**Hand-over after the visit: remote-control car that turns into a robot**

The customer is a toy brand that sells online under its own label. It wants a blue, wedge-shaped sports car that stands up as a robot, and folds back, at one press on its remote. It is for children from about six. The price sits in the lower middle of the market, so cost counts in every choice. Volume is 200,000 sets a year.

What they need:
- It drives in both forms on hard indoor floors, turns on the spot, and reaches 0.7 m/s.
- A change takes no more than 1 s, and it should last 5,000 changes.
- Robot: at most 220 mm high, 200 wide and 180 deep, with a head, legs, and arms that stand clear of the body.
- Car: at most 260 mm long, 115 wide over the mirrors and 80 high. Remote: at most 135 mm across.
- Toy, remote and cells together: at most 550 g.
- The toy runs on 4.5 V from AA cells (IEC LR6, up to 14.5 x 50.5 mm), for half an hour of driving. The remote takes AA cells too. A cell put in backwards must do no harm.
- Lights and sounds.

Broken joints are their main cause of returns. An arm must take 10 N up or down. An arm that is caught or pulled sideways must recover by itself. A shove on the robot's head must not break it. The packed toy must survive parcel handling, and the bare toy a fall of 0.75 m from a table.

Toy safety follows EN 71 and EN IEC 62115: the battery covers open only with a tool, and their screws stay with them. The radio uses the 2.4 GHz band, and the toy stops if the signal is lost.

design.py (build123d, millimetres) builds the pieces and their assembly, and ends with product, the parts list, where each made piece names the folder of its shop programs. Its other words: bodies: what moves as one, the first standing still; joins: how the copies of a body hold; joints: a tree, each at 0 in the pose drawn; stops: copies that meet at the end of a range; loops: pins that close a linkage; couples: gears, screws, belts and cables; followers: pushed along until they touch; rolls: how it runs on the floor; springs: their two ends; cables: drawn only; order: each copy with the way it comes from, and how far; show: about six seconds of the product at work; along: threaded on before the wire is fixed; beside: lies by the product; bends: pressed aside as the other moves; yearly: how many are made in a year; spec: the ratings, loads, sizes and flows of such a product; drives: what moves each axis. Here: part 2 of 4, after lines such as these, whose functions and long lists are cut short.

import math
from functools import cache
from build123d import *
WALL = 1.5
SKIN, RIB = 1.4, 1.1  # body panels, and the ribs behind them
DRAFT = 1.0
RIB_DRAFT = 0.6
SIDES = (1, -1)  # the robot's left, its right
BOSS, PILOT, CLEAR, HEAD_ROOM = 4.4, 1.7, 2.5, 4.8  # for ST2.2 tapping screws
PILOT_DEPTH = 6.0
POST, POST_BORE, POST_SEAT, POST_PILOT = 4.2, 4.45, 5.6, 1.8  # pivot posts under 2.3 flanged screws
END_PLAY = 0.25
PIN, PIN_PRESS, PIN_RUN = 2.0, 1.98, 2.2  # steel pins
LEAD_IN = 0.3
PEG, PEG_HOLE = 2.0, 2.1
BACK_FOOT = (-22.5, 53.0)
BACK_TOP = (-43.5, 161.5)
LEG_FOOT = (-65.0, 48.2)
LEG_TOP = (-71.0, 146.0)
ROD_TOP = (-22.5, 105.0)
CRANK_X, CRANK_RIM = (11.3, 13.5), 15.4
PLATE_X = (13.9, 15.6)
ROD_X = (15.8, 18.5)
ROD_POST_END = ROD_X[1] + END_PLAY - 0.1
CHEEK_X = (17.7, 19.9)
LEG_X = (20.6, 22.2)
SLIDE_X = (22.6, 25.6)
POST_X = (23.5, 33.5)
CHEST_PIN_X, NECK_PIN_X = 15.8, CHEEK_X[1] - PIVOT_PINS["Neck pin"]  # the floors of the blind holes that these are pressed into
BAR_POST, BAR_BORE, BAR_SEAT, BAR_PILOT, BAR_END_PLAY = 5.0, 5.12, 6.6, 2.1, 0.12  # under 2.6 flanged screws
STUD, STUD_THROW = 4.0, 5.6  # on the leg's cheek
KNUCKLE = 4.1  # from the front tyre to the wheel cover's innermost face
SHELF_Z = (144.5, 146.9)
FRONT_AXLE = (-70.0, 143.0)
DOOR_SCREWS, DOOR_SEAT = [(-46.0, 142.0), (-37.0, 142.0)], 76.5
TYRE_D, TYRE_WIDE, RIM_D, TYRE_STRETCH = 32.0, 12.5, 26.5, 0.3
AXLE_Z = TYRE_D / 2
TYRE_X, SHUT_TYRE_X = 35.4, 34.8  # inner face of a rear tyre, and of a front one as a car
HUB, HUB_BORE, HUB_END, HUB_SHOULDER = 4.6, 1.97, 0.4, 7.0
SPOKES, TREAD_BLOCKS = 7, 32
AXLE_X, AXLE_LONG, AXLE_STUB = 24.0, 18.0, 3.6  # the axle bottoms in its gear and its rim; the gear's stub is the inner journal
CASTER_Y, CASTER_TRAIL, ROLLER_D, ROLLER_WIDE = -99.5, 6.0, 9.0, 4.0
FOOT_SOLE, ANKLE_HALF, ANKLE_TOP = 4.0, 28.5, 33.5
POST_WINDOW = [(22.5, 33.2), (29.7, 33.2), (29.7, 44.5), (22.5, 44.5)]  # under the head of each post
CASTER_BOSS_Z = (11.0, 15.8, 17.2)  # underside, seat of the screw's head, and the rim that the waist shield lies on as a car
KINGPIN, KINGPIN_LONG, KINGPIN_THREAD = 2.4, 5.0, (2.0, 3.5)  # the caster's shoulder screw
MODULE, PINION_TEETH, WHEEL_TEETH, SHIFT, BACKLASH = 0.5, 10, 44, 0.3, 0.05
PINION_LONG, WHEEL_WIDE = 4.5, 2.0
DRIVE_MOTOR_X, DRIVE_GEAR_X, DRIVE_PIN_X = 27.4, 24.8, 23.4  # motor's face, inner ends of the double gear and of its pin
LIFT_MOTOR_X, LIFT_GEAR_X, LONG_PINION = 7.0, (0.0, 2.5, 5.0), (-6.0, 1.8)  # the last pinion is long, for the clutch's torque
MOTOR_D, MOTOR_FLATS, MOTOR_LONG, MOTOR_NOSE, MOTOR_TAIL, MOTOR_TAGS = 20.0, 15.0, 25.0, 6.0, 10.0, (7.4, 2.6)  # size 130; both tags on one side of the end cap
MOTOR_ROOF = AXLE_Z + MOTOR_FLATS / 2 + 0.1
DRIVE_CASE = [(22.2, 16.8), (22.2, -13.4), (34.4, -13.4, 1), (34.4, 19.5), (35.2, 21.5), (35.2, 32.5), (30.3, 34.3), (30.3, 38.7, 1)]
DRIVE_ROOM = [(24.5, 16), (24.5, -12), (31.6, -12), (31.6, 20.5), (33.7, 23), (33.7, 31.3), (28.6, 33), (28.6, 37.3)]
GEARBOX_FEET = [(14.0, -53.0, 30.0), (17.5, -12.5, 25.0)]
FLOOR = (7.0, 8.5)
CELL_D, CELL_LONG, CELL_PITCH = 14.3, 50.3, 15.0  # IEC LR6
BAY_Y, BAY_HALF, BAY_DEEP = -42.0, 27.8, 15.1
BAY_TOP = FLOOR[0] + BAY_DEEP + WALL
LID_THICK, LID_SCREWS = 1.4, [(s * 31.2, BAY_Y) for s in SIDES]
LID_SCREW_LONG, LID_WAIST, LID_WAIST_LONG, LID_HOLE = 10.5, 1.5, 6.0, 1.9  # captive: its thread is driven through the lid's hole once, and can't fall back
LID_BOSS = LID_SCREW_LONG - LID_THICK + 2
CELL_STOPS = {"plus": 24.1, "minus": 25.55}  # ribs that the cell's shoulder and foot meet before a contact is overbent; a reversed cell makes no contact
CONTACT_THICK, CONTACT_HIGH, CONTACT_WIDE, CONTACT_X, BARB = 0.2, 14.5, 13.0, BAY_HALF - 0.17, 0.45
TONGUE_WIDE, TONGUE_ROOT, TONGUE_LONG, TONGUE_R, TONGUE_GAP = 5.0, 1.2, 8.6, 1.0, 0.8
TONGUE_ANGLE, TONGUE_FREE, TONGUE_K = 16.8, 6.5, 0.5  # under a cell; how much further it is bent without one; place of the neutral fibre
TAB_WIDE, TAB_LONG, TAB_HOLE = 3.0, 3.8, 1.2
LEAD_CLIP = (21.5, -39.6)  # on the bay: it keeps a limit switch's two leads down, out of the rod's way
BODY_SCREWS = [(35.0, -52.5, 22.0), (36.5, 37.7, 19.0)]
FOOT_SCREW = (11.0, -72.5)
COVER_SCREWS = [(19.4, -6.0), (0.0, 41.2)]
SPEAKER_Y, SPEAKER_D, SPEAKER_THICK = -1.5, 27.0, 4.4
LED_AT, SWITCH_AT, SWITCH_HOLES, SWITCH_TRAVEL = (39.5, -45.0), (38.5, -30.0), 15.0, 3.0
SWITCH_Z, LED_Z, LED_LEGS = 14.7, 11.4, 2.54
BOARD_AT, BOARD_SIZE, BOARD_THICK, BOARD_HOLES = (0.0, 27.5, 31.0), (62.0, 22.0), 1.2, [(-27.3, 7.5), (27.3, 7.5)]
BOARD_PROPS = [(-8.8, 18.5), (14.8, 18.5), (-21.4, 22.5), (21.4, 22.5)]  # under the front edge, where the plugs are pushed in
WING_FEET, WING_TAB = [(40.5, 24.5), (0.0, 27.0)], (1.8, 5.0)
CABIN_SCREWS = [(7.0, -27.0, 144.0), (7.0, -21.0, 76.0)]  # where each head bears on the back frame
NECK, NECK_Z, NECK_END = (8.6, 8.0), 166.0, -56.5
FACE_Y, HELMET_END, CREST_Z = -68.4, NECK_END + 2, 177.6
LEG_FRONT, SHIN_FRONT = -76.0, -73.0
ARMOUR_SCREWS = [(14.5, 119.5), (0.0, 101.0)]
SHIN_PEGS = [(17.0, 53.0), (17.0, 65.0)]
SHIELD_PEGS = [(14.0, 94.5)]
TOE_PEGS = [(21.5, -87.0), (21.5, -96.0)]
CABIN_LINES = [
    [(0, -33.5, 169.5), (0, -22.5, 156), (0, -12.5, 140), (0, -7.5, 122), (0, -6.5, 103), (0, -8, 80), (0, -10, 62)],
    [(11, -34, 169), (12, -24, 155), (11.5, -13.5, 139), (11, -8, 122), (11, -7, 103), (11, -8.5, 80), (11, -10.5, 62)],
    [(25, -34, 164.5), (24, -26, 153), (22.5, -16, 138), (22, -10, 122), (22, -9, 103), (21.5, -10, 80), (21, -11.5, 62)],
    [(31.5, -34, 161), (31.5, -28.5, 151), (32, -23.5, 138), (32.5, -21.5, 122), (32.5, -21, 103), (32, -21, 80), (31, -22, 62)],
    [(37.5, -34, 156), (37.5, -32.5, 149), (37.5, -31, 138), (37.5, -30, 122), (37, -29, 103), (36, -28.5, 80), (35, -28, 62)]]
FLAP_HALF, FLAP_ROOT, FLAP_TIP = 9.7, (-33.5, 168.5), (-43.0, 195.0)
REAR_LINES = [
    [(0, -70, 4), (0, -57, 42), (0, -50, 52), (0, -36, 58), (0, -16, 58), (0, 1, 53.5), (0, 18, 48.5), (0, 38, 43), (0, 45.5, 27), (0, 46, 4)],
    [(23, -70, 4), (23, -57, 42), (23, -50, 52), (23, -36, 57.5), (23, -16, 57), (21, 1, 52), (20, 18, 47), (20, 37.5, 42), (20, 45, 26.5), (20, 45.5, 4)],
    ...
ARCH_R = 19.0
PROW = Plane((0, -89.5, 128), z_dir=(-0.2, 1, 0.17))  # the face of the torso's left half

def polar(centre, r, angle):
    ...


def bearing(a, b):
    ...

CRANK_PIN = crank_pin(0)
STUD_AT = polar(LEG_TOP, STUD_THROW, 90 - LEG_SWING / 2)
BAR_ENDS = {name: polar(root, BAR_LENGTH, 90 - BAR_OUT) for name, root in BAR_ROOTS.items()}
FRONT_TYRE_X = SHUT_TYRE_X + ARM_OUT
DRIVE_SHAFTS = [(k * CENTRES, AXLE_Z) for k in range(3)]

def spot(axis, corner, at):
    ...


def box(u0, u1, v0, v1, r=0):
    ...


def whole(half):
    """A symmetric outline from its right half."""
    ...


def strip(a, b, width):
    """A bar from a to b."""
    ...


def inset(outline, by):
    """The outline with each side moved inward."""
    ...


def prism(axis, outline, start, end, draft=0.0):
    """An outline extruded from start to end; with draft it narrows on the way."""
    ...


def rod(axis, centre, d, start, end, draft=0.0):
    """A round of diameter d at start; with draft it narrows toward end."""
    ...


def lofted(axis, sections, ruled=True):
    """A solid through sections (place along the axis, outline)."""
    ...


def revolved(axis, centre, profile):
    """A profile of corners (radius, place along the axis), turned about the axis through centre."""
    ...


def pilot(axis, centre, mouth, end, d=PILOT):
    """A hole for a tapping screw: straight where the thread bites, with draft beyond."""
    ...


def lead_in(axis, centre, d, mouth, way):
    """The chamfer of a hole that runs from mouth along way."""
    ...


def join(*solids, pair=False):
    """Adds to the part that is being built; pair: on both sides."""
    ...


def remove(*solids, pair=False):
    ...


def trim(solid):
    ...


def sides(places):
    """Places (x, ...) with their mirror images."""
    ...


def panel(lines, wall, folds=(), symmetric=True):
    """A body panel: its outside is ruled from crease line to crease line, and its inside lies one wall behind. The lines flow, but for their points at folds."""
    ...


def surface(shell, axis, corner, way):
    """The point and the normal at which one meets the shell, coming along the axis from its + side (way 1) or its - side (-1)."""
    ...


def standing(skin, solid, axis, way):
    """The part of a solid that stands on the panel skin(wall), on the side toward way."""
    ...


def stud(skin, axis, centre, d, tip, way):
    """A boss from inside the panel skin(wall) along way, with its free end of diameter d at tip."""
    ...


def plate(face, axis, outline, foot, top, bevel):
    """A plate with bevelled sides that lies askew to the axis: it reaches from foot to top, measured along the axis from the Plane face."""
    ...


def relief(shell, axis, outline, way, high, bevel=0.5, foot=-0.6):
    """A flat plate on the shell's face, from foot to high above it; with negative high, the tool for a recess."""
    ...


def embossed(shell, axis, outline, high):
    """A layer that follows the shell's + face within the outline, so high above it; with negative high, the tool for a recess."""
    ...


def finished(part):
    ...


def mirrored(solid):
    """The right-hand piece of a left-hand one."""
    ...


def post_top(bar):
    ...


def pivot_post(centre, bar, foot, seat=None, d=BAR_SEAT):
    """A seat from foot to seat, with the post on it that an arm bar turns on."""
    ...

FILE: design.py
def make_left_wheel_cover():
    """The inner wheel cover, with the wheel's bearing and the shelf for the two bars."""
    y, z = FRONT_AXLE
    back, rim, foot, r = FRONT_TYRE_X - 2.1, FRONT_TYRE_X + 10, z - 4, TYRE_D / 2 + 2.3
    drum = lambda r: [(y - r, 120), (y + r, 120), (y + r, z + r, r - 0.5), (y - r, z + r, r - 0.5)]
    thrust = FRONT_TYRE_X + HUB_END + END_PLAY
    with BuildPart() as part:
        join(prism("x", drum(r), DOOR_SEAT - 1, back, 1.5), prism("x", drum(r), DOOR_SEAT - 1, rim, DRAFT))
        fillet(part.faces().sort_by(Axis.X)[0].edges().filter_by(lambda e: e.center().Z > 125), 2.2)
        join(prism("x", drum(r + 2.3), DOOR_SEAT - 1.5, DOOR_SEAT - 0.4) & prism("x", box(-95, y + 4, 120, 170), 70, 80))  # lip under the fender
        remove(prism("x", drum(r - 1.3), rim, back + SKIN, 1.5), prism("x", box(-95, -45, 110, foot), 82, 60, -DRAFT))
        # Ribbed knuckle on the inner face
        join(lofted("x", [(back + 0.3, [(y - 15, foot + 0.4), (y + 6.5, foot + 0.4), (y + 6.5, 146.5), (y + 3, 149.6), (y - 15, 149.6)]),
                          (FRONT_TYRE_X - KNUCKLE, [(y - 9, foot + 0.6), (y + 5.5, foot + 0.6), (y + 5.5, 146), (y + 2.5, 149.2), (y - 9, 149.2)])]))
        remove(*(prism("x", box(y - 15.5, y - 8.5, h, h + 1), back - 3, back - 0.1) for h in (141, 143.8, 146.6)))
        join(prism("x", box(y + 6, y + 15.5, foot + 1.4, foot + 3.8), back + 0.3, back - 0.8))
        join(rod("x", FRONT_AXLE, 9.2, back + 1, back - 2.3, DRAFT), rod("x", FRONT_AXLE, 9.2, back + 1, thrust + 1.2, DRAFT), rod("x", FRONT_AXLE, 7.2, thrust + 1.2, FRONT_TYRE_X + HUB_SHOULDER - 0.15, DRAFT))
        remove(rod("x", FRONT_AXLE, 6.7, back - 2.4, thrust, DRAFT), rod("x", FRONT_AXLE, HUB + 0.35, thrust, rim, -RIB_DRAFT))
        # Plate that is screwed to the door, and the shelf on it
        join(prism("x", box(y + r - 1, -31, foot + 0.3, SHELF_Z[1] - 0.3), DOOR_SEAT - WALL, DOOR_SEAT))
        for ends, edge in (((y + r - 1.2, -43), 82), ((y + r - 1.2, -31.1), 70.6), ((-43.5, -31.1), 78.2)):
            join(prism("x", [(ends[0], SHELF_Z[0]), (ends[1], SHELF_Z[0]), (ends[1], SHELF_Z[1]), (ends[0], SHELF_Z[1])], DOOR_SEAT - 0.7, edge, RIB_DRAFT))
        join(*(pivot_post(BAR_ENDS[bar], bar, SHELF_Z[1] - 0.5) for bar in BAR_ENDS))
        remove(*(rod("z", BAR_ENDS[bar], BAR_PILOT, post_top(bar), SHELF_Z[0], RIB_DRAFT) for bar in BAR_ENDS), *(rod("x", c, CLEAR, 70, 77) for c in DOOR_SCREWS))
    return finished(part)


def make_right_wheel_cover():
    return mirrored(make_left_wheel_cover())


# ================================================================ wheels, along z from the tyre's inner face
def make_rim():
    r, face, floor = RIM_D / 2, TYRE_WIDE, AXLE_X + AXLE_LONG - TYRE_X  # the axle is pressed in to this shoulder
    with BuildPart() as part:
        join(revolved("z", (0, 0), [(r - 1.2, 0.3), (r - 0.4, 0.3), (r - 0.13, 0.8), (r, face - 3.8), (r, face - 1), (r + 0.7, face - 1), (r + 0.65, face), (r - 0.4, face),
                                    (r - 2.8, face - 0.7), (r - 2.8, face - 2.2), (r - 1.45, face - 2.2)]))
        join(revolved("z", (0, 0), [(0, HUB_END), (HUB / 2 - 0.3, HUB_END), (HUB / 2, HUB_END + 0.3), (HUB / 2 + 0.08, HUB_SHOULDER), (3, HUB_SHOULDER), (3.1, face - 2.2), (2.6, face - 1), (0, face - 1)]))
        for k in range(SPOKES):  # forked spokes, and a scoop in the ring between each two
            a = 360 * k / SPOKES
            join(prism("z", strip(polar((0, 0), 2, a), polar((0, 0), 7, a), 1.5), face - 2.8, face - 0.9))
            join(*(prism("z", strip(polar((0, 0), 6.2, a + fork / 6), polar((0, 0), r - 2.2, a + fork), 1.0), face - 2.2, face - 0.9) for fork in (-12, 12)))
        remove(*(prism("z", strip(polar((0, 0), r - 1.1, a + 16), polar((0, 0), r - 1.8, a + 38), 1.0), face - 0.9, face) for a in (360 * k / SPOKES for k in range(SPOKES))))
        remove(rod("z", (0, 0), HUB_BORE, HUB_END, floor), lead_in("z", (0, 0), HUB_BORE, HUB_END, 1), rod("z", (0, 0), 1.3, floor, face - 2.7, DRAFT), rod("z", (0, 0), 3, face - 1.5, face))
    return finished(part)


def make_tyre():
    r, bore, lip, face = TYRE_D / 2, RIM_D / 2 - TYRE_STRETCH, RIM_D / 2 + 0.75, TYRE_WIDE
    with BuildPart() as part:
        join(revolved("z", (0, 0), [(bore - 0.14, 0), (r - 1.3, 0), (r - 0.5, 0.5), (r - 0.1, 1.5), (r, face / 2), (r - 0.1, face - 1.5), (r - 0.5, face - 0.5), (r - 1.3, face),
                                    (lip, face), (lip, face - 1), (bore, face - 1), (bore, face - 3.8)]))
        with BuildSketch():
            with PolarLocations(r, TREAD_BLOCKS):
                Rectangle(0.9, 1)
        sipes = extrude(amount=2.8, mode=Mode.PRIVATE)
        remove(sipes, Pos(0, 0, face - 2.8) * sipes)
    return finished(part)


# ================================================================ back and head
@cache
def cabin_skin(wall=SKIN):
    return panel(CABIN_LINES, wall)


def make_cabin():
    """Windscreen, roof and engine cover, with the flap that shuts the hood's opening."""
    (y0, z0), (y1, z1) = FLAP_ROOT, FLAP_TIP
    flap = [(0, 165), (FLAP_HALF - 0.6, 165), (FLAP_HALF - 0.6, 183), (7.8, z1 - 2), (6.5, z1), (0, z1)]
    chevron = [(FLAP_HALF, z0 - 0.6), (FLAP_HALF, 181.5), (0, 185.5)]
    gusset = [(-38.6, 179), (-40.2, 177.5), (-38.5, 166), (-25.4, 156.8), (-24.6, 157.4), (-34.2, 168.2)]  # from the flap to the windscreen's inside
    face = Plane((0, y0, z0), z_dir=(0, z1 - z0, y0 - y1))
    with BuildPart() as part:
        join(cabin_skin())
        remove(prism("y", box(23, 45, 50, 72.5), -40, 0, -DRAFT), pair=True)
        join(plate(face, "y", whole([(x, max(z, z0 - 1)) for x, z in flap[1:-1]]), 0.3, -1.3, 0.1), plate(face, "y", whole(chevron), -0.5, -2.9, 0.5))
        join(prism("y", box(6.8, 8.5, 150, 185), -22, -42, RIB_DRAFT) & prism("x", gusset, 0, 10), pair=True)
        # Louvres of the engine cover
        join(*(relief(cabin_skin(), "y", [(1.5, z), (9.5, z + 3), (9.5, z + 6), (1.5, z + 3)], 1, 0.6) for z in (65, 83, 90)), pair=True)
        join(*(stud(cabin_skin, "y", (x, z), BOSS, y + WALL, -1) for x, y, z in CABIN_SCREWS), pair=True)
        remove(*(rod("y", (x, z), PILOT, y, y + WALL + PILOT_DEPTH + 0.5) for x, y, z in CABIN_SCREWS), pair=True)
    return finished(part)


def make_back_frame():
    """The rear link: two side plates, braced by webs, with the neck at the top."""
    (_, upper_y, _), (_, lower_y, _) = CABIN_SCREWS
    side = [(-40.5, 164.5), (-47, 165, 3), (-47, 140), (-43.5, 127), (-37.5, 106), (-31.3, 100), (-29, 72), (-22, 66), (-13.5, 66.5), (-10.5, 100), (-11.5, 125), (-17, 138), (-30, 153.5)]
    braces = [strip((-15, 72), (15, 94), 6), strip((15, 72), (-15, 94), 6), box(-15, 15, 67, 84)]
    lug = [(BACK_FOOT[0] - 3, BACK_FOOT[1] - 3, 3), (BACK_FOOT[0] + 3, BACK_FOOT[1] - 3, 3), (lower_y + WALL + 2, 70), (lower_y - 3, 70)]
    ridge = [(-21, 40), (-21, 125), (upper_y + 0.7, 134), (upper_y + 0.7, 148.6), (-38, 159.5), (-43.5, 161.5), (-43.5, 170)]  # the plates are thickest here
    wide, high = NECK
    with BuildPart() as part:
        ridged = lambda x0, x1: lofted("z", [(z, [(x0, y), (x0 + 0.35, y - 30), (x1 - 0.35, y - 30), (x1, y), (x1 - 0.35, y + 30), (x0 + 0.35, y + 30)]) for y, z in ridge])
        join(ridged(*PLATE_X) & prism("x", side, 0, 30), ridged(*CRANK_X) & prism("x", lug, 0, 30), pair=True)
        join(*(prism("y", box(12.5, 14.9, 66.7, 69.9), lower_y + 0.3, y, DRAFT) for y in (lower_y - 1.8, lower_y + 3.2)), pair=True)
        join(*(prism("y", b, lower_y, lower_y + WALL) & prism("y", box(-14.6, 14.6, 60, 100), -30, 0) for b in braces))
        join(prism("y", box(-12.4, 12.4, 57.5, 68), lower_y, lower_y + WALL))
        join(prism("x", [(upper_y, 134), (upper_y + WALL, 134), (upper_y + WALL, 148), (-37, 159.3), (-38.8, 159.3), (upper_y, 147.3)], -14.6, 14.6))
        # Neck: a tube through which the head's screw is driven
        join(prism("y", box(-wide / 2 - 0.3, wide / 2 + 0.3, NECK_Z - high / 2 - 0.3, NECK_Z + high / 2 + 0.3, 2), -37, NECK_END, DRAFT), prism("y", box(-4, 4, 159, 163), -38.7, -37))
        remove(rod("y", (0, NECK_Z), HEAD_ROOM + 0.7, -36, NECK_END + WALL, DRAFT), rod("y", (0, NECK_Z), CLEAR, -50, -60))
        join(rod("x", BACK_TOP, 5.6, NECK_PIN_X - 1, CHEEK_X[0] - 0.1), revolved("x", ROD_TOP, [(0, 11.3), (1, 11.3), (POST_SEAT / 2, 11.5), (POST_SEAT / 2, ROD_X[0] - 0.1), (0, ROD_X[0] - 0.1)]), rod("x", ROD_TOP, POST, ROD_X[0] - 0.1, ROD_POST_END), pair=True)
        join(prism("x", [(BACK_TOP[0], 158.3), (-37.6, 158.3), (-37.6, 159.3), (BACK_TOP[0], 160.6)], NECK_PIN_X - 1, PLATE_X[0] + 0.6), pair=True)  # ties the pin's boss to the web
        remove(rod("x", BACK_TOP, PIN_PRESS, NECK_PIN_X, 20), lead_in("x", BACK_TOP, PIN_PRESS, CHEEK_X[0] - 0.1, -1), rod("x", BACK_FOOT, PIN_RUN, 10, 20), rod("x", ROD_TOP, POST_PILOT, ROD_POST_END - 5.8, 20), pair=True)
        remove(*(rod("y", (x, z), CLEAR, y - 1, y + 2) for x, y, z in CABIN_SCREWS), pair=True)
    return finished(part)


def make_lift_rod():
    """Dog-legged, so that it passes over the crank's shaft; both faces alike, along x from 0."""
    y, z = CRANK_PIN
    outline = [(-28.5, 112, 6), (-17.5, 112, 5), (-12.8, 105, 3), (-18.8, 65, 3), (y + 2.5, z - 3), (y - 2.5, z + 3), (-28, 68, 3), (-27.5, 92)]
    channel = [(-24, 94), (-17, 94), (-20.8, 66.3), (y + 4.5, z + 3), (y + 3.5, z + 4.5), (-24.2, 67.5)]
    thick = ROD_X[1] - ROD_X[0]
    with BuildPart() as part:
        join(prism("x", outline, 0, thick), rod("x", CRANK_PIN, 8, 0, thick))
        remove(prism("x", channel, 0, 0.45), prism("x", channel, thick - 0.45, thick))
        remove(rod("x", CRANK_PIN, POST_BORE, 0, thick), rod("x", ROD_TOP, POST_BORE, 0, thick))
    return finished(part)


def skull(half, low, high):
    """A section of the helmet."""
    return whole([(0.5 * half, low), (0.93 * half, low + 0.2 * (high - low), 0.4 * half), (half, low + 0.68 * (high - low), 0.7 * half), (0.55 * half, high, 0.4 * half)])


def make_helmet():
    widest = -63.5
    wide, high = NECK
    with BuildPart() as part:
        join(lofted("y", [(FACE_Y, skull(6.2, 161.3, 175.8)), (-66.6, skull(7.8, 160.8, 176.9)), (widest, skull(8.7, 160.4, 177.5))]),
             lofted("y", [(widest, skull(8.7, 160.4, 177.5)), (-59, skull(8.1, 160.6, 177.1)), (-56, skull(7.2, 160.8, 175.7)), (HELMET_END, skull(6.4, 160.9, 174))]))
        grown = lofted("y", [(FACE_Y + 0.1, skull(6.8, 160.9, 176.3)), (-66.6, skull(8.3, 160.4, 177.4)), (widest, skull(9.2, 160, 178))])
        for band in ([(4.3, 170.7), (10, 171.9), (10, 175.4), (4.3, 173)], [(4.3, 161.9), (10, 163.4), (10, 165.6), (4.3, 164)]):  # brow, jaw guard
            join(grown & prism("y", band, -70, -60), pair=True)
        join(lofted("x", [(7, box(widest - 3, widest + 3, 163.7, 169.7, 2.9)), (9.1, box(widest - 1.4, widest + 1.4, 165.3, 168.1, 1.3))]), pair=True)  # ears
        remove(lofted("y", [(FACE_Y, skull(4.8, 162.6, 174.5)), (NECK_END - WALL, skull(4.6, 162.9, 174.2))]))
        remove(prism("y", box(-wide / 2 - 0.15, wide / 2 + 0.15, NECK_Z - high / 2 - 0.15, NECK_Z + high / 2 + 0.15, 1.8), NECK_END, HELMET_END + 1), rod("y", (0, NECK_Z), CLEAR, -60, -50))
        for groove, floor in (([(4, 168.2), (9.5, 168.8), (9.5, 171.4), (4, 170.2)], -66), ([(4, 164.4), (9.5, 166), (9.5, 167), (4, 165.4)], -66.3)):  # eye, cheek vent
            remove(prism("y", groove, FACE_Y - 1, floor), pair=True)
    return finished(part)


def make_face_mask():
    """Crest, nose, mouth guard and chin."""
    mask = [(0, 160.6), (2.6, 160.6), (4.2, 165.5), (3.9, 173), (3.3, 177.4), (0, 177.4)]
    features = [([(3.3, 172.8), (2.6, 179.6)], 2.6), ([(1.6, 167.9), (2.9, 172)], 2.9), ([(2.6, 163), (4, 166), (2.6, 167.4)], 2.4), ([(2.4, 160.7), (2.6, 162.6)], 1.8)]
    with BuildPart() as part:
        join(prism("y", whole(mask), FACE_Y, FACE_Y - 1.2))
        join(*(lofted("y", [(FACE_Y - 0.5, whole(half)), (FACE_Y - proud, inset(whole(half), 0.6))]) for half, proud in features))
        join(lofted("y", [(FACE_Y - 0.8, box(-2.7, 2.7, CREST_Z - 0.05, 179.5)), (-65.5, box(-3.1, 3.1, CREST_Z + 0.05, 181.3)), (-59.5, box(-2.6, 2.6, CREST_Z + 0.2, 181))]))
        join(rod("y", (0, NECK_Z), BOSS + 0.2, FACE_Y, NECK_END - WALL, RIB_DRAFT), prism("y", box(-1.5, 1.5, 172.7, 174.2), FACE_Y, FACE_Y + 2))
        remove(rod("y", (0, NECK_Z), PILOT, NECK_END - WALL, FACE_Y + 1), prism("y", whole([(1.6, 174.2), (1.2, 178.2)]), FACE_Y - 2.7, FACE_Y - 2.1, 10))
    return finished(part)


# ================================================================ legs and torso
def make_leg_panel():
    """The front link: a channel that is open to the back, forked into two legs."""
    inner, outer = LEG_X
    knee_z, crotch_z, leg_in, bottom, collar = 70.0, 76.0, 11.6, 40.5, 132.5
    y, z = LEG_TOP
    front = [(LEG_FRONT, collar), (LEG_FRONT, 86), (SHIN_FRONT, knee_z), (SHIN_FRONT, 46), (-70.5, bottom)]
    side = front + [(-59, bottom + 2, 3), (-53, 60), (-52.5, 74), (-60, 90), (-61.5, 120), (y + 2.5, z - 10), (y + 3, z - 3), (y + 7, z + 1, 2), (y + 7, z + 6.2, 2.8), (y - 3.5, z + 4.4, 3), (LEG_FRONT + 1, z - 10)]
    lean = 27 * math.tan(math.radians(DRAFT))
    thigh = [(at, box(13.6 - w, 13.6 + w, 76.8 - h, 76.8 + h, h - 0.3)) for at, w, h in ((SHIN_FRONT + 0.5, 7.4, 6.8), (-75.4, 6.9, 6.2), (-76.6, 5.4, 4.8), (-77.1, 3.2, 2.7))]
    shelf = [(10.5, -75), (10.5, -85.4), (21.5, -83.2), (21.5, -75)]
    with BuildPart() as part:
        join(prism("z", [(outer, -50), (inner, -50), (inner - lean, -77), (outer - lean, -77)], 30, 160) & prism("x", side, 0, 30))
        join(prism("x", front + [(y + WALL, z) for y, z in reversed(front)], 0, inner - 0.1))
        join(lofted("y", thigh) - prism("x", [(y + 0.7, z) for y, z in front] + [(-60, bottom), (-60, collar)], 0, 30))
        remove(lofted("y", [(at + 1.4, inset(outline, 1.4)) for at, outline in thigh]))
        remove(prism("y", [(-1, 30), (leg_in, 30), (leg_in, knee_z - 2), (4.5, crotch_z - 3), (3, crotch_z), (-1, crotch_z)], -80, -60), prism("y", [(-1, 106), (8, 106), (10.5, 110), (10.5, 135), (-1, 135)], -80, -60))
        join(prism("y", box(leg_in, leg_in + WALL, 46.5, knee_z - 2), SHIN_FRONT + 1, -65, DRAFT))
        join(prism("y", box(10.6, 23.4, 127.6, 129.2), LEG_FRONT + 1, -86, DRAFT) & prism("z", shelf, 120, 135))
        remove(prism("y", box(outer - lean - 0.1, 25, knee_z + 1.2, knee_z + 1.8), SHIN_FRONT - 0.5, -50))  # seam at the knee
        join(rod("x", LEG_FOOT, 6, inner, POST_X[0] - 0.3), rod("x", STUD_AT, STUD, inner, SLIDE_X[1] - 0.2))
        remove(rod("x", LEG_FOOT, PIN_RUN, 18, 25), rod("x", LEG_TOP, PIN_RUN, 18, 25), *(rod("y", c, PEG_HOLE, -80, -70) for c in SHIN_PEGS))
        mirror(about=Plane.YZ)
        remove(*(rod("y", c, CLEAR, -80, -70) for c in sides(ARMOUR_SCREWS)))
    return finished(part)


def on_prow(outline, foot, high, bevel=0.5):
    """A plate on the torso's left half, from foot to high in front of its face."""
    return plate(PROW, "y", outline, -foot, -high, bevel)


def prow_y(x, z):
    return PROW.origin.Y - (PROW.z_dir.X * x + PROW.z_dir.Z * (z - PROW.origin.Z)) / PROW.z_dir.Y


def make_torso_armour():
    outline = [(-3, 140), (27.5, 140), (28.3, 125), (25.3, 113), (21.5, 109.5), (21, 103.5), (24, 96.5), (24, 89), (14, 79.5), (10.5, 83.5), (7.5, 81.5), (4.5, 71), (-3, 69)]
    top = [(0, 128.7), (4, 128.7), (30, 131.8), (30, 60), (0, 60)]
    vent = [(7, 119), (15.5, 124.6), (17.8, 124), (20.2, 119.8), (11, 114.3), (9.2, 115)]
    blocks = [([(18.6, 132), (26, 132), (26.7, 126.3), (20.6, 123.4), (19, 126.7)], 1.4), ([(22, 122.3), (25.6, 123.4), (25.2, 119), (23.4, 118.2)], 1.1), ([(19.6, 116), (23.3, 117.2), (23.4, 113.4), (20.3, 111.6)], 1.1),
              ([(8.2, 112.2), (19, 116), (19.7, 111.3), (8.2, 105.6)], 0.9)]
    with BuildPart() as part:
        join(on_prow(outline, -4, 0, 1.2))
        remove(on_prow(inset(outline, SKIN), -4.1, -SKIN, 0.8))
        join(on_prow(vent, -0.5, 1.3, 0.7), *(on_prow(block, -0.5, high, 0.7) for block, high in blocks))
        remove(on_prow(inset(vent, 1.3), 1.6, 0.1, 0.4))
        trim(prism("y", top, LEG_FRONT - 0.1, -95, DRAFT / 2) + prism("y", box(0, 2, 61, 128.5), LEG_FRONT - 0.1, -95))
        remove(prism("y", box(6, 30, 60, 84.5), -77.2, -70))  # over the thigh
        remove(prism("y", [(-1, 116.5), (4.3, 116.5), (5.8, 123), (3.6, 129), (-1, 129)], -95, -80), *(rod("y", c, PEG_HOLE, -95, -76) for c in SHIELD_PEGS))  # room for the face, under the shield
        mirror(about=Plane.YZ)
        for x, z in sides(ARMOUR_SCREWS):
            join(rod("y", (x, z), BOSS, LEG_FRONT, prow_y(abs(x), z) + 0.7, -DRAFT))
            remove(rod("y", (x, z), PILOT, LEG_FRONT, LEG_FRONT - PILOT_DEPTH))
    return finished(part)


def make_waist_shield():
    """The silver breastplate and belt, lying on the torso's prow."""
    outline = [(-2, 128.7), (4.2, 128.7), (7.2, 123), (5.6, 116.5), (6.6, 113.5), (5.8, 109.8), (7.4, 109), (7.4, 104.6), (9.3, 104.6), (9.3, 100.3), (15.5, 103.6), (18.8, 102.6), (21.7, 96.4), (21.2, 92.5), (11, 85.6), (6.8, 84.8), (-2, 76.4)]
    wing = [(5.8, 96.3), (15.5, 102.9), (18.5, 102), (21.3, 96.3), (20.8, 92.9), (11.3, 86.4), (8.6, 87)]
    pocket = [(9, 94.8), (16.8, 100), (19.3, 95), (11.6, 89.3)]
    arc = lambda wide, long, z: [(-1, z - long)] + [(wide * math.cos(a), z + long * math.sin(a)) for a in (math.radians(k * 25 - 75) for k in range(7))] + [(-1, z + long)]
    with BuildPart() as part:
        join(on_prow(outline, 0, 1.3, 0.1))
        join(on_prow(wing, 1, 2.8, 0.9), on_prow([(-2, 77.5), (7.6, 86.4), (5.6, 91.4), (-2, 85.5)], 1, 3, 0.5), on_prow([(-2, 85.5), (4.2, 91), (4.4, 99.8), (-2, 99.8)], 1, 2.7, 0.6))
        join(on_prow([(-1, 88), (1, 89), (1, 92), (-1, 94)], 2, 3.3, 0.3), on_prow(arc(1.8, 2.6, 83.3), 2, 3.7, 0.4))
        join(on_prow(arc(4.6, 6.6, 108.7), 1, 1.9, 0.4), on_prow(arc(3, 4.6, 108.7), 1, 2.6, 0.6))  # the oval boss of the breast
        join(*(on_prow([(-1, z + 0.4), (4.2, z - 1.6), (4.2, z), (-1, z + 2)], 1, 1.9, 0.2) for z in (116.6, 119.4)), on_prow([(4, 122), (6.5, 123), (3.9, 128.1), (2.8, 128.1)], 1, 1.8, 0.2))
        remove(on_prow(pocket, 3, 1.7, 0.6))
        join(*(rod("y", c, PEG, prow_y(*c) - 0.6, prow_y(*c) + 1.6) for c in SHIELD_PEGS))
        split(bisect_by=Plane.YZ)
        mirror(about=Plane.YZ)
    return finished(part)


def make_shin_guard():
    """Three overlapping plates and a pointed cuff; the same on both legs, about x = 0."""
    section = lambda half, proud: [(-half, SHIN_FRONT), (half, SHIN_FRONT), (half - 0.2, SHIN_FRONT - 1.4), (half / 2, SHIN_FRONT - proud), (-half / 2, SHIN_FRONT - proud), (0.2 - half, SHIN_FRONT - 1.4)]
    with BuildPart() as part:
        join(*(lofted("z", [(low, section(a, 3.6)), (high, section(b, 2.9))]) for low, high, a, b in ((65.5, 69.8, 6.1, 5.4), (57, 65.5, 6.2, 5.8), (48.5, 57, 6.2, 5.8))))
        join(lofted("z", [(48.5, section(5.8, 3.9)), (44, section(5.2, 3.9)), (40, section(3, 2.9))]))
        join(*(prism("y", box(x - 0.6, x + 0.6, z - 1, z + 1), SHIN_FRONT - 2, SHIN_FRONT - 4) for x in (-1.8, 1.8) for z in (57, 65.5)))
        join(*(rod("y", (0, z), PEG, SHIN_FRONT, SHIN_FRONT + WALL) for _, z in SHIN_PEGS))
    return finished(part)


# ================================================================ base, outside
@cache
def rear_skin(wall=SKIN):
    return panel(REAR_LINES, wall, folds=(1, 7, 8))


def wing_seat(centre):
    """The level of the pad on the rear body that a tab of the wing stands in."""
    return round(surface(rear_skin(), "z", (centre[0] + 0.01, centre[1]), 1)[0].Z + 1, 1)


def wing_tab(centre, grow=0.0):
    (x, y), (thick, long) = centre, WING_TAB
    return box(x - thick / 2 - grow, x + thick / 2 + grow, y - 1 - grow, y - 1 + long + grow, 0.3 + grow / 2)


def make_rear_body():
    skin, floor = rear_skin(), FLOOR[1]
    opening = [(0, -13), (20, -13), (24.3, -19), (24.3, -50), (34.6, -59.5), (34.6, -90), (0, -90)]
    arch = [(-ARCH_R - 1, 0), (ARCH_R + 0.5, 0), (ARCH_R - 1, AXLE_Z + ARCH_R, ARCH_R - 2), (1 - ARCH_R, AXLE_Z + ARCH_R, ARCH_R - 2)]
    sill = [(floor, box(34.8, 45.6, -70.5, -52)), (16.8, box(37, 43.8, -69, -50))]
    sill_room = [(floor - 1, box(36, 44.2, -69.1, -49)), (15.4, box(38.1, 42.6, -67.8, -49))]
    with BuildPart() as part:
        join(skin)
        # The flank's lower band with its wedge, the scoop in its front edge, and the channel over each shoulder
        join(embossed(skin, "x", [(-54, 5), (-48, 17.5), (-21, 13), (-15, 5)], 0.4), embossed(skin, "x", [(-35.5, 5), (-26.9, 13.4), (-22.5, 12.6), (-18, 5)], 0.8), pair=True)
        remove(embossed(skin, "x", [(-56, 18.5), (-45.5, 18.5), (-32, 41), (-56, 41)], -0.4), embossed(skin, "z", [(41.2, -33), (43.8, -30), (35.6, -2.7), (33.4, -5.4)], -0.5), pair=True)
        join(lofted("z", sill), pair=True)
        remove(lofted("z", sill_room), prism("z", [(33, -65), (39.4, -62.9), (40.5, -52), (40.5, -48), (33, -48)], floor, 16.9, DRAFT), pair=True)
        remove(lofted("z", [(z, [(33, y), (37.2, y + 1.3), (37, y + 5), (33, y + 5)]) for z, y in ((floor - 0.5, -67.1), (16.6, -64.3))]), pair=True)
        remove(prism("z", box(-60, 60, -90, 60), -10, floor), prism("z", whole(opening), 0, 70, RIB_DRAFT), prism("x", [(34, 0), (35, 9), (41, 21), (50, 21), (50, 0)], -50, 50))
        remove(prism("x", arch, 33, 55), pair=True)
        join(lofted("z", [(floor, box(38.6, 42.2, -71, -69.6, 0.6)), (13.5, box(38.9, 41.9, -70.4, -68.7, 0.6)), (15, box(39.7, 41.1, -69.8, -68.4, 0.6))]), pair=True)
        # Air intake over the wheel, louvres of the deck
        remove(prism("z", [(42.6, -9.5), (45.2, -17), (45.4, -4.5), (42.6, -1.5)], 36, 60, DRAFT), pair=True)
        join(*(relief(skin, "z", [(3, y), (18, y - 1), (18, y + 2), (3, y + 3)], 1, 0.8) for y in (-9, -3.5, 4, 9.5)), pair=True)
        join(*(stud(rear_skin, "z", (x, y), BOSS, z, -1) for x, y, z in BODY_SCREWS), pair=True)
        remove(*(rod("z", (x, y), PILOT, z, surface(skin, "z", (x, y), 1)[0].Z - 4, RIB_DRAFT) for x, y, z in BODY_SCREWS), pair=True)
        for c in sides(WING_FEET):
            join(standing(rear_skin, prism("z", wing_tab(c, 1.1), wing_seat(c), wing_seat(c) - 14, -DRAFT), "z", 1))
            remove(prism("z", wing_tab(c, 0.06), wing_seat(c), 30, -RIB_DRAFT))
    return finished(part)


def make_wing():
    (x, y), fin = WING_FEET
    foot, fin_foot, level = wing_seat((x, y)), wing_seat(fin), 52.5
    blade = [(0, 33), (20, 33.5), (x + 0.3, 35), (x + 0.3, 44), (20, 43), (0, 44)]
    end_plate = [(y - 1.6, foot + 1), (y - 1.6, foot), (y + 9, foot), (48, 49), (49, 53.2), (45, 54), (35, 53.8), (33, 51), (y + 3, foot + 2)]
    fin_shape = [(fin[1] - 12, fin_foot + 4), (fin[1] - 12, fin_foot + 3), (fin[1] - 3, fin_foot), (40, fin_foot), (42, 50.8), (48, 55.8), (28, 55.8), (24, 52)]
    upright = lambda x, low: prism("y", [(x - 1, low), (x + 1, low), (x + 1.2, level), (x + 1, 60), (x - 1, 60), (x - 1.2, level)], 0, 60)
    with BuildPart() as part:
        join(prism("z", whole(blade), level - 0.8, level + 0.8))
        join(upright(x, foot) & prism("x", end_plate, 30, 50), pair=True)
        join(upright(0, fin_foot) & prism("x", fin_shape, -5, 5))
        join(*(prism("z", wing_tab(c), wing_seat(c) + 0.5, wing_seat(c) - 2.8) for c in sides(WING_FEET)))
    return finished(part)


def instep(y):
    """The height of a foot's top, which the toe cap lies on."""
    return 11.5 + (y + 82) / 7

def make_foot_block():
    """Two feet, the ribbed ankles, the caster's bracket and the posts that the leg panel turns in."""
    back, floor, (inner, outer) = BAY_Y - 1.5 * CELL_PITCH - WALL - 0.4, FLOOR[1] + 0.1, POST_X
    steps = [(-73.6, 29.3), (-73.7, 28), (-76.1, 27.9), (-76.2, 26.6), (-78.6, 26.5), (-78.7, 25.2)]
    ankle = [(back, 0), (back - 0.4, ANKLE_TOP - 0.2), (-71.3, ANKLE_TOP), (-71.6, 29.4), *steps, (-79.6, 25.1), (-81.5, 13), (-82, 0)]
    ankle_room = [(back + 1, 0), (back + 1, ANKLE_TOP - 1.6), (-69.8, ANKLE_TOP - 1.6), (-70.1, 28), (-78.1, 23.8), (-80, 12.8), (-80.5, 0)]
    foot = [(14.5, -79), (ANKLE_HALF - 0.3, -79), (ANKLE_HALF - 0.3, -97), (26, -104.5), (24, -106), (19.5, -106), (17, -102), (14.5, -90)]
    under_instep = lambda drop: prism("x", [(-110, 0), (-70, 0), (-70, instep(-70) - drop), (-110, instep(-110) - drop)], 0, 40)
    ribs = [(-84.5, 16), (-84.1, 19), (-83.2, 22), (-81.7, 24.8), (-79.5, 27.5), (-76.6, 29.8), (-73, 31.6)]
    arc = [c for y, z in ribs for c in ((y, z), (y + 0.35, z + 0.05))] + [(-71, 32), (-71, 28.7), (-78.9, 24.4), (-80.3, 16)]
    pocket = lambda grow: revolved("z", (21.3, -84.6), [(0, 14.5 - grow), (5 + grow, 14.5 - grow), (6 + grow, 17), (6.3 + grow, 24.6), (0, 24.6)])
    post = [(outer + 1, floor), (outer + 1, 47), (outer - 1.2, 52.3, 4), (outer - 4.4, 54.5, 4), (inner - 1, 54.5), (inner - 1, 44), (ANKLE_HALF - 1, 44), (ANKLE_HALF - 1, floor)]
    with BuildPart() as part:
        join(prism("z", box(-ANKLE_HALF, ANKLE_HALF, -90, -60), FOOT_SOLE, 40, RIB_DRAFT) & prism("x", ankle, -40, 40))
        join(prism("z", foot, FOOT_SOLE, 15, 3) & under_instep(0), pair=True)
        remove(prism("z", box(WALL - ANKLE_HALF, ANKLE_HALF - WALL, -90, -60), FOOT_SOLE - 1, 40, RIB_DRAFT) & prism("x", ankle_room, -40, 40))
        remove(prism("z", inset([(x, y + 4 * (y > -80)) for x, y in foot], WALL), FOOT_SOLE - 0.1, 15, 3) & under_instep(WALL), pair=True)
        remove(prism("y", whole([(14.4, 0), (12.5, 13.5)]), -90, -78.5))
        # Caster bracket
        join(prism("z", whole([(3.5, CASTER_Y), (5.5, -89), (12.5, -80.3)]), 13.5, 16), rod("z", (0, CASTER_Y), 8.8, 13.5, CASTER_BOSS_Z[2], 2), rod("z", (0, CASTER_Y), 8.8, 13.5, CASTER_BOSS_Z[0], 2))
        remove(rod("z", (0, CASTER_Y), KINGPIN + 0.15, 10, 18), rod("z", (0, CASTER_Y), 5.6, CASTER_BOSS_Z[1], 18))
        # Arcs, the steps between them, studs, chevrons, and the round pockets over the feet
        join(prism("z", box(7.6, 10.2, -90, -60), 15, 35, DRAFT) & prism("x", arc, 0, 20), pair=True)
        join(prism("x", [(-82.6, 15.5), (-82.5, 18), (-81.8, 18.2), (-81.7, 20.4), (-81, 20.6), (-80.9, 22.8), (-79.2, 23), (-80.4, 15.5)], -8.2, 8.2))
        join(*(rod("z", (x, y), 1.3, 33, 34) for x in (14, 19.5) for y in (-70.3, -68.2)), prism("z", box(14.5, 26.5, -72.1, -71), 29, 32.7, DRAFT), pair=True)
        remove(prism("y", [(17.8, 33), (20.5, 29.9), (23.2, 33)], -71.6, -73), pair=True)
        join(prism("y", whole([(7.8, 29), (7.8, 30.5), (3.4, 30.5), (2.2, 32)]), -71, -72.2))
        join(pocket(1.3) & prism("z", box(12, ANKLE_HALF - 0.8, -80.6, -70), 10, 30) & prism("x", [(y - 0.7, z) for y, z in ankle_room], 0, 40), pair=True)
        remove(pocket(0) + rod("z", (21.3, -84.6), 12.6, 24.6, 27, -DRAFT), pair=True)
        # Posts: a bar in front, two cheeks behind it
        join(prism("z", box(inner - 0.4, outer + 0.5, -70.8, -60.6), floor, 56, RIB_DRAFT) & prism("y", post, -80, -50), pair=True)
        remove(prism("z", box(inner + 1.3, outer - 1.2, back - 0.9, -55), FOOT_SOLE - 1, 52.2, RIB_DRAFT) & prism("y", [(20, 0), (40, 0), (40, 45), (33, 46), (29.5, 53), (20, 53)], -80, -50)
               & (prism("z", box(20, 40, -70, -62.3), 44, 53, DRAFT) + prism("z", box(20, 40, -70, -50), 0, 44)), pair=True)
        remove(prism("y", POST_WINDOW, -60, -72.5, -DRAFT), pair=True)
        remove(rod("x", LEG_FOOT, PIN_PRESS, 20, 40), pair=True)
        join(rod("z", FOOT_SCREW, BOSS, FLOOR[1], 27.9, -RIB_DRAFT), pair=True)
        remove(pilot("z", FOOT_SCREW, FLOOR[1], 25.5), *(rod("z", c, PEG_HOLE, 5, 14) for c in TOE_PEGS), pair=True)
    return finished(part)


def make_toe_cap():
    """Stepped plates with a cuff; the same on both feet, about x = 0."""
    section = lambda y, half, high: (y, [(-half, instep(y)), (half, instep(y)), (half - 0.1, instep(y) + 0.7), (half - 0.9, instep(y) + high), (0.9 - half, instep(y) + high), (0.1 - half, instep(y) + 0.7)])
    with BuildPart() as part:
        join(*(lofted("y", [section(*a), section(*b)]) for a, b in (((-104.5, 2.7, 1.1), (-98, 4, 2.6)), ((-98, 3.8, 1.6), (-91.5, 4.8, 2.9)), ((-91.5, 4.6, 2), (-83.5, 5.4, 2.9)))))
        join(prism("z", box(2.6, 4.4, -88.5, -84, 0.6), instep(-84) + 1, instep(-84) + 3.9), pair=True)
        remove(prism("z", box(-2, 2, -89.5, -83), instep(-84) + 1.3, 20))
        join(*(rod("z", (0, y), PEG, instep(y) + 0.5, instep(y) - 2) for _, y in TOE_PEGS))
    return finished(part)


def make_caster_fork():
    """About its swivel; the roller trails toward -y. It turns with its shoulder screw, and bears the load on a small collar."""
    collar, half = CASTER_BOSS_Z[0] - 0.02, ROLLER_WIDE / 2 + 0.3
    top, axle = collar - 0.3, (-CASTER_TRAIL, ROLLER_D / 2)
    cheek = [(2.8, top), (2.6, 6, 2), (axle[0] + 2, 1.6, 2.5), (axle[0] - 3, 1.6, 2.5), (axle[0] - 3, 7, 2), (-4.4, top)]
    with BuildPart() as part:
        join(prism("y", [(half + 0.1, 0), (half + 1.7, 0), (half + 1.5, top), (half - 0.1, top)], -10, 10) & prism("x", cheek, 0, 10), pair=True)
        join(prism("z", box(-half - 1, half + 1, -4.3, 2.6), top - 1.3, top), prism("z", box(-half - 1, half + 1, -1.8, 1.8), top - 1.3, 7.2), rod("z", (0, 0), 3.6, top, collar))
        remove(rod("z", (0, 0), 0.8 * KINGPIN_THREAD[0], 7, 12), rod("x", axle, PIN_PRESS, -10, 10))
    return finished(part)


def make_caster_roller():
    r, half = ROLLER_D / 2, ROLLER_WIDE / 2
    with BuildPart() as part:
        join(revolved("z", (0, 0), [(PIN_RUN / 2, -half), (r - 0.7, -half), (r - 0.1, 0.6 - half), (r, 0), (r - 0.1, half - 0.6), (r - 0.7, half), (PIN_RUN / 2, half)]))
    return finished(part)


# ================================================================ battery bays: they open toward -z, with the cells along x
def cell_rows(middle, count):
    return [middle + (k - (count - 1) / 2) * CELL_PITCH for k in range(count)]


def contact_seats(middle, count):
    """(end of the bay, y, cells that it touches) for each contact; the first cell has its plus toward +x."""
    rows = cell_rows(middle, count)
    return [(-1, rows[0], 1), ((-1) ** (count - 1), rows[-1], 1)] + [((-1) ** k, (rows[k] + rows[k + 1]) / 2, 2) for k in range(count - 1)]


def battery_bay(middle, mouth, count):
    """Adds a bay for AA cells (IEC LR6), with cradles, and hooked ribs that the contacts slide behind."""
    half, ceiling = count * CELL_PITCH / 2 + 0.1, mouth + BAY_DEEP
    hook = [(-0.5, -0.7), (-0.5, 0.8), (1.2, 0.8), (1.2, 1.9), (2.3, 1.9), (2.3, -0.7)]  # from the end wall, from the edge of the cells' pitch
    join(prism("z", box(-BAY_HALF - WALL, BAY_HALF + WALL, middle - half - WALL, middle + half + WALL, 1), mouth, ceiling + WALL, RIB_DRAFT))
    remove(prism("z", box(-BAY_HALF, BAY_HALF, middle - half, middle + half), mouth, ceiling, RIB_DRAFT))
    join(*(prism("x", [(y - 2, ceiling + 0.5), (y + 2, ceiling + 0.5), (y + 0.5, ceiling - 2.4), (y - 0.5, ceiling - 2.4)], -18, 18) for y in cell_rows(middle, count - 1)))
    for end, y, cells in contact_seats(middle, count):
        for side in SIDES:
            join(prism("z", [(end * (BAY_HALF - x), y + side * (cells * CELL_PITCH / 2 - d)) for x, d in hook], ceiling + 0.5, mouth + 6, RIB_DRAFT))
        if cells == 1:
            remove(prism("z", box(*sorted((end * (BAY_HALF - 1.2), end * (CONTACT_X + 0.1))), y - TAB_WIDE / 2 - 0.2, y + TAB_WIDE / 2 + 0.2), ceiling - 0.1, ceiling + 3))
    for k, y in enumerate(cell_rows(middle, count)):
        for end, stop in zip(((-1) ** k, -(-1) ** k), CELL_STOPS.values()):
            join(*(prism("z", box(*sorted((end * stop, end * (BAY_HALF - 1.15))), *sorted((y + s * 4.2, y + s * 5.9))), mouth + 6.5, ceiling + 0.5, -RIB_DRAFT) for s in SIDES))
            join(prism("z", box(end * 19 - 2, end * 19 + 2, y - 0.4, y + 0.4), ceiling - 0.3, ceiling + 0.5))  # polarity marks
        join(prism("z", box((-1) ** k * 19 - 0.4, (-1) ** k * 19 + 0.4, y - 2, y + 2), ceiling - 0.3, ceiling + 0.5))


def lid_pilot(centre, mouth):
    """The hole for a captive screw: a pocket that its thread withdraws into, then the pilot."""
    pocket = mouth + LID_WAIST_LONG - LID_THICK
    return revolved("z", centre, [(0, mouth), (1.3, mouth), (1.25, pocket - LEAD_IN), (PILOT / 2, pocket), (PILOT / 2, mouth + LID_BOSS - 1.2), (0, mouth + LID_BOSS - 1.2)])


def bay_lid(middle, mouth, count, screws):
    half = count * CELL_PITCH / 2 + 0.1
    with BuildPart() as part:
        join(prism("z", box(-BAY_HALF - WALL, BAY_HALF + WALL, middle - half - 1.3, middle + half + 1.3, 1.5), mouth - LID_THICK, mouth))
        join(*(rod("z", c, 6, mouth - LID_THICK, mouth) for c in screws))
        join(*(prism("z", box(-20, 20, *sorted((middle + s * (half - 0.2), middle + s * (half - 1.3)))), mouth, mouth + 1.2) for s in SIDES))
        remove(*(rod("z", c, LID_HOLE, mouth - 2, mouth + 1) for c in screws))
    return finished(part)


def make_battery_lid():
    return bay_lid(BAY_Y, FLOOR[0], 3, LID_SCREWS)


def contact_outline(cells):
    """The flat of a contact: x runs into the bay, y along its end wall."""
    half = (CONTACT_WIDE + (cells - 1) * CELL_PITCH) / 2
    tab = [(CONTACT_HIGH, -TAB_WIDE / 2, 0.3), (CONTACT_HIGH + TAB_LONG, -TAB_WIDE / 2, 0.8), (CONTACT_HIGH + TAB_LONG, TAB_WIDE / 2, 0.8), (CONTACT_HIGH, TAB_WIDE / 2, 0.3)]
    edge = [(0, half, 0.5), (10, half, 0.2), (10, half + BARB, 0.15), (12.5, half), (CONTACT_HIGH, half, 0.5)]  # its barb bites into the rib beside it
    return [(x, -y, *r) for x, y, *r in edge] + tab * (cells == 1) + edge[::-1]


def contact_hole(cells):
    return (CONTACT_HIGH + TAB_LONG - 1.3, 0) if cells == 1 else (CONTACT_HIGH / 2, 0)


def tongue_window(y):
    return box(TONGUE_ROOT, TONGUE_ROOT + TONGUE_LONG + TONGUE_GAP + 0.4, y - TONGUE_WIDE / 2 - TONGUE_GAP, y + TONGUE_WIDE / 2 + TONGUE_GAP)


def contact(cells):
    t, start = CONTACT_THICK, TONGUE_ROOT + 0.5
    centre = (start, t + TONGUE_R)
    inside, outside = ([polar(centre, r, a - 90) for a in (0, TONGUE_ANGLE / 2, TONGUE_ANGLE)] for r in (TONGUE_R, TONGUE_R + t))
    straight = TONGUE_LONG - 0.5 - math.radians(TONGUE_ANGLE) * (TONGUE_R + TONGUE_K * t)
    with BuildPart() as part:
        join(prism("z", contact_outline(cells), 0, t))
        remove(rod("z", contact_hole(cells), TAB_HOLE, 0, t), *(prism("z", tongue_window(y), 0, t) for y in cell_rows(0, cells)))
        for y in cell_rows(0, cells):
            with BuildSketch(Plane.XZ.offset(-y)):
                with BuildLine():
                    ThreePointArc(*inside)
                    Polyline(inside[2], polar(inside[2], straight, TONGUE_ANGLE), polar(outside[2], straight, TONGUE_ANGLE), outside[2])
                    ThreePointArc(*outside)
                    Polyline(outside[0], (TONGUE_ROOT, 0), (TONGUE_ROOT, t), inside[0])
                make_face()
            extrude(amount=TONGUE_WIDE / 2, both=True)
    return finished(part)


def make_end_contact():
    return contact(1)


def make_bridge_contact():
    return contact(2)


# ================================================================ chassis and wheel drives
def drive_seats(root, within):
    """Adds the motors' cradles, which reach from root to the shafts' level, and cuts the seats of motors, pins and axles."""
    axle, gear, motor = DRIVE_SHAFTS
    tail = DRIVE_MOTOR_X - MOTOR_LONG - 0.15
    join(prism("z", box(DRIVE_MOTOR_X + 0.15, DRIVE_MOTOR_X + 1.4, 17.2, 37.8), AXLE_Z, root, -RIB_DRAFT) & within, pair=True)
    join(prism("z", box(-tail + 0.2, tail - 0.2, motor[0] - 4.2, motor[0] + 4.2), AXLE_Z, root, -RIB_DRAFT) & within)
    remove(rod("x", axle, PIN_RUN - 0.05, 30, 35), rod("x", axle, AXLE_STUB + 0.2, 21, 26), rod("x", gear, PIN + 0.05, DRIVE_PIN_X - 0.1, DRIVE_PIN_X + 10.1), rod("x", motor, 2.8, 32, 37),
           rod("x", motor, MOTOR_NOSE + 0.1, 26, 29.1), pair=True)
    remove(rod("x", motor, MOTOR_TAIL + 0.1, -3, 3))


def screw_boss(centre, root, top, wall=None):
    """wall: the place in a wall beside it to which it is tied."""
    if not wall:
        return rod("z", centre, BOSS, top, root, -RIB_DRAFT)
    a, b, c, d = strip(polar(centre, BOSS / 2, bearing(wall, centre)), wall, BOSS)
    return prism("z", [(*a, BOSS / 2 - 0.1), (*b, BOSS / 2 - 0.1), c, d], top, root, -RIB_DRAFT)


def make_chassis():
    low, high = FLOOR
    outline = [(25.5, -76.5, 2), (25.5, -66.2), (29.2, -66.2), (29.2, -71), (46.5, -71, 1), (48.3, -52), (48.3, -19.5), (34.5, -18.5), (34.5, 19), (47.5, 20), (46, 34), (40.5, 42.5, 3), (20, 44.5)]
    bulge = lambda grow: [(-11 - grow, high), (24.5 + grow, high), (18.5 + grow / 2, 4.2 - grow), (-5 - grow / 2, 4.2 - grow)]
    switch_screws = [(SWITCH_AT[0], SWITCH_AT[1] + s * SWITCH_HOLES / 2) for s in SIDES]
    (x, y), (_, rear) = COVER_SCREWS
    bosses = [((s * x, y), high, AXLE_Z, (s * 23, y)) for s in SIDES] + [((0, rear), high, AXLE_Z, (0, 38))] + [(c, high, SWITCH_Z) for c in switch_screws]
    bosses += [((x, y), BAY_TOP if y < -20 else high, z) for x, y, z in sides(GEARBOX_FEET)]
    with BuildPart() as part:
        join(prism("z", whole(outline), low, high))
        battery_bay(BAY_Y, low, 3)
        # Lower half of the wheel drives' case, with a bulge under each pair of gears
        join(prism("z", whole(DRIVE_CASE), AXLE_Z, high, -RIB_DRAFT))
        remove(prism("z", whole(DRIVE_ROOM), AXLE_Z, high, RIB_DRAFT))
        join(prism("x", bulge(1.4), 20, 36) & prism("z", box(23.1, 33, -14, 28), low, 2, DRAFT), pair=True)
        remove(prism("x", bulge(0), 20, 36) & prism("z", box(24.6, 31.5, -14, 28), high, 2, RIB_DRAFT), pair=True)
        drive_seats(3, prism("x", bulge(0.7), 20, 36) + prism("z", box(-40, 40, 0, 40), high - 0.5, AXLE_Z))
        join(*(prism("z", box(x, x + 1.2, 28, 42), low, low - 2.5) for x in (6, 15, 24)), pair=True)  # diffuser fins
        join(*(prism("z", box(LEAD_CLIP[0] - 1.5, LEAD_CLIP[0] + 1.5, *sorted((LEAD_CLIP[1] + s * 0.42, LEAD_CLIP[1] + s * 1.6))), BAY_TOP, BAY_TOP + 2.4) for s in SIDES), pair=True)
        # Speaker's ring and grille
        join(rod("z", (0, SPEAKER_Y), SPEAKER_D + 2.7, high, high + 2))
        remove(rod("z", (0, SPEAKER_Y), SPEAKER_D + 0.2, high, high + 3), *(rod("z", polar((0, SPEAKER_Y), r, 360 * k / n), 1.8, low, high) for r, n in ((0, 1), (4, 6), (8, 12)) for k in range(n)))
        # Bosses, towers and sockets
        join(*(screw_boss(*b) for b in bosses), *(screw_boss((x, y), high, low + LID_BOSS, (math.copysign(BAY_HALF + 0.6, x), y)) for x, y in LID_SCREWS))
        remove(*(rod("z", c, PILOT, top, root - 0.4, RIB_DRAFT) for c, root, top, *_ in bosses), *(lid_pilot(c, low) for c in LID_SCREWS))
        join(*(rod("z", (x, y), 7.9, high, z, RIB_DRAFT) for x, y, z in BODY_SCREWS), rod("z", LED_AT, 5.4, high, LED_Z, DRAFT), pair=True)
        remove(*(rod("z", (x, y), HEAD_ROOM + 0.4, low, z - WALL, RIB_DRAFT) for x, y, z in BODY_SCREWS), pair=True)
        remove(*(rod("z", c[:2], CLEAR, 0, 30) for c in [*BODY_SCREWS, FOOT_SCREW]), rod("z", LED_AT, 3.1, 0, 30), pair=True)
        remove(prism("z", box(SWITCH_AT[0] - 1.8, SWITCH_AT[0] + 1.8, SWITCH_AT[1] - 3.3, SWITCH_AT[1] + 3.3, 0.3), low, high))
    return finished(part)


def make_gear_cover():
    """Shuts both wheel drives, and carries the receiver board."""
    top, motor_y = AXLE_Z + 11.9, DRIVE_SHAFTS[2][0]
    hump = lambda grow: [(-12 - grow, AXLE_Z), (-12 - grow, top + grow, 10 + grow), (25.6 + grow, top + grow, 10 + grow), (25.6 + grow, AXLE_Z)]
    housing = lambda grow: prism("z", box(22.4, 40, -20, 40), AXLE_Z, 32, DRAFT) & prism("x", hump(grow), 20, 36)
    posts = [(BOARD_AT[0] + x, BOARD_AT[1] + y) for x, y in BOARD_HOLES]
    (x, y), (_, rear) = COVER_SCREWS
    with BuildPart() as part:
        join(housing(WALL), pair=True)
        join(prism("z", box(-40, 40, 16, 40), AXLE_Z, MOTOR_ROOF + WALL))
        trim(prism("z", whole(DRIVE_CASE), AXLE_Z, top + 2, RIB_DRAFT))
        remove(prism("z", whole(DRIVE_ROOM), AXLE_Z, MOTOR_ROOF, RIB_DRAFT) & prism("z", box(-40, 40, 10, 40), 0, 40))
        remove(prism("z", box(24.5, 31.6, -12, 27), AXLE_Z, 30, RIB_DRAFT) & prism("x", hump(0), 20, 36), pair=True)
        drive_seats(top + 1, housing(0.7) + prism("z", box(-40, 40, 16, 40), AXLE_Z, MOTOR_ROOF + 0.5))
        join(*(screw_boss(c, MOTOR_ROOF + 1, BOARD_AT[2]) for c in posts), *(rod("z", c, 1.8, BOARD_AT[2], MOTOR_ROOF + 1, -DRAFT) for c in BOARD_PROPS))
        join(prism("z", [(x - 2.8, y - 2.8, 2.7), (23, y - 2.8), (23, y + 2.8), (x - 2.8, y + 2.8, 2.7)], AXLE_Z, AXLE_Z + WALL), pair=True)
        join(prism("z", whole([(2.8, 38), (2.8, rear + 2.6, 2.7)]), AXLE_Z, AXLE_Z + WALL))
        remove(*(rod("z", c, CLEAR, 10, 20) for c in sides(COVER_SCREWS)), *(rod("z", c, PILOT, BOARD_AT[2], BOARD_AT[2] - PILOT_DEPTH) for c in posts))
        remove(*(prism("z", box(-3.2, 3.2, motor_y + s * MOTOR_TAGS[0] - 2, motor_y + s * MOTOR_TAGS[0] + 2, 0.5), 22, 27) for s in SIDES))  # each motor's plug comes up through one
    return finished(part)


def gear_teeth(teeth, shift, start, end):
    """Involute teeth of 20 degrees, with one tooth on +x."""
    pitch, pressure = MODULE * teeth / 2, math.radians(20)
    base, root, tip = pitch * math.cos(pressure), pitch - MODULE * (1.25 - shift), pitch + MODULE * (0.9 + shift)
    involute = lambda a: math.tan(a) - a
    half = lambda r: math.degrees((MODULE * (math.pi / 2 + 2 * shift * math.tan(pressure)) - BACKLASH) / 2 / pitch + involute(pressure) - involute(math.acos(min(base / r, 1))))
    low, edges = max(base, root), []
    for k in range(teeth):
        point = lambda r, way, step=0: spot("z", polar((0, 0), r, 360 * (k + step) / teeth + way * half(r)), start)
        edges += [Edge.make_three_point_arc(*(point(r, way) for r in (low, (low + tip) / 2, tip))) for way in SIDES]
        edges += [Edge.make_line(point(root, way), point(low, way)) for way in SIDES if low > root]
        edges += [Edge.make_line(point(tip, -1), point(tip, 1)), Edge.make_line(point(root, 1), point(root, -1, 1))]
    return extrude(Face(Wire(edges)), end - start, dir=(0, 0, 1), mode=Mode.PRIVATE)


def make_pinion():
    with BuildPart() as part:
        join(gear_teeth(PINION_TEETH, SHIFT, 0, 4))
        remove(rod("z", (0, 0), HUB_BORE, 0, 4))
    return finished(part)


def double_gear(start, end):
    """A wheel with its pinion, whose teeth run from start to end; a plain shank joins the two."""
    top = PINION_LONG + WHEEL_WIDE
    with BuildPart() as part:
        join(gear_teeth(PINION_TEETH, SHIFT, start, end), gear_teeth(WHEEL_TEETH, -SHIFT, PINION_LONG, top))
        if end < PINION_LONG:
            join(rod("z", (0, 0), 6.6, end, PINION_LONG, -DRAFT))
            remove(rod("z", (0, 0), PIN + 0.13, end, top, -RIB_DRAFT))
        remove(rod("z", (0, 0), PIN + 0.12, start, top), revolved("z", (0, 0), [(3.4, top), (3.8, top - 0.6), (8.8, top - 0.6), (9.2, top)]))
    return finished(part)


def make_double_gear():
    return double_gear(0, PINION_LONG)


def make_long_gear():
    return double_gear(*LONG_PINION)
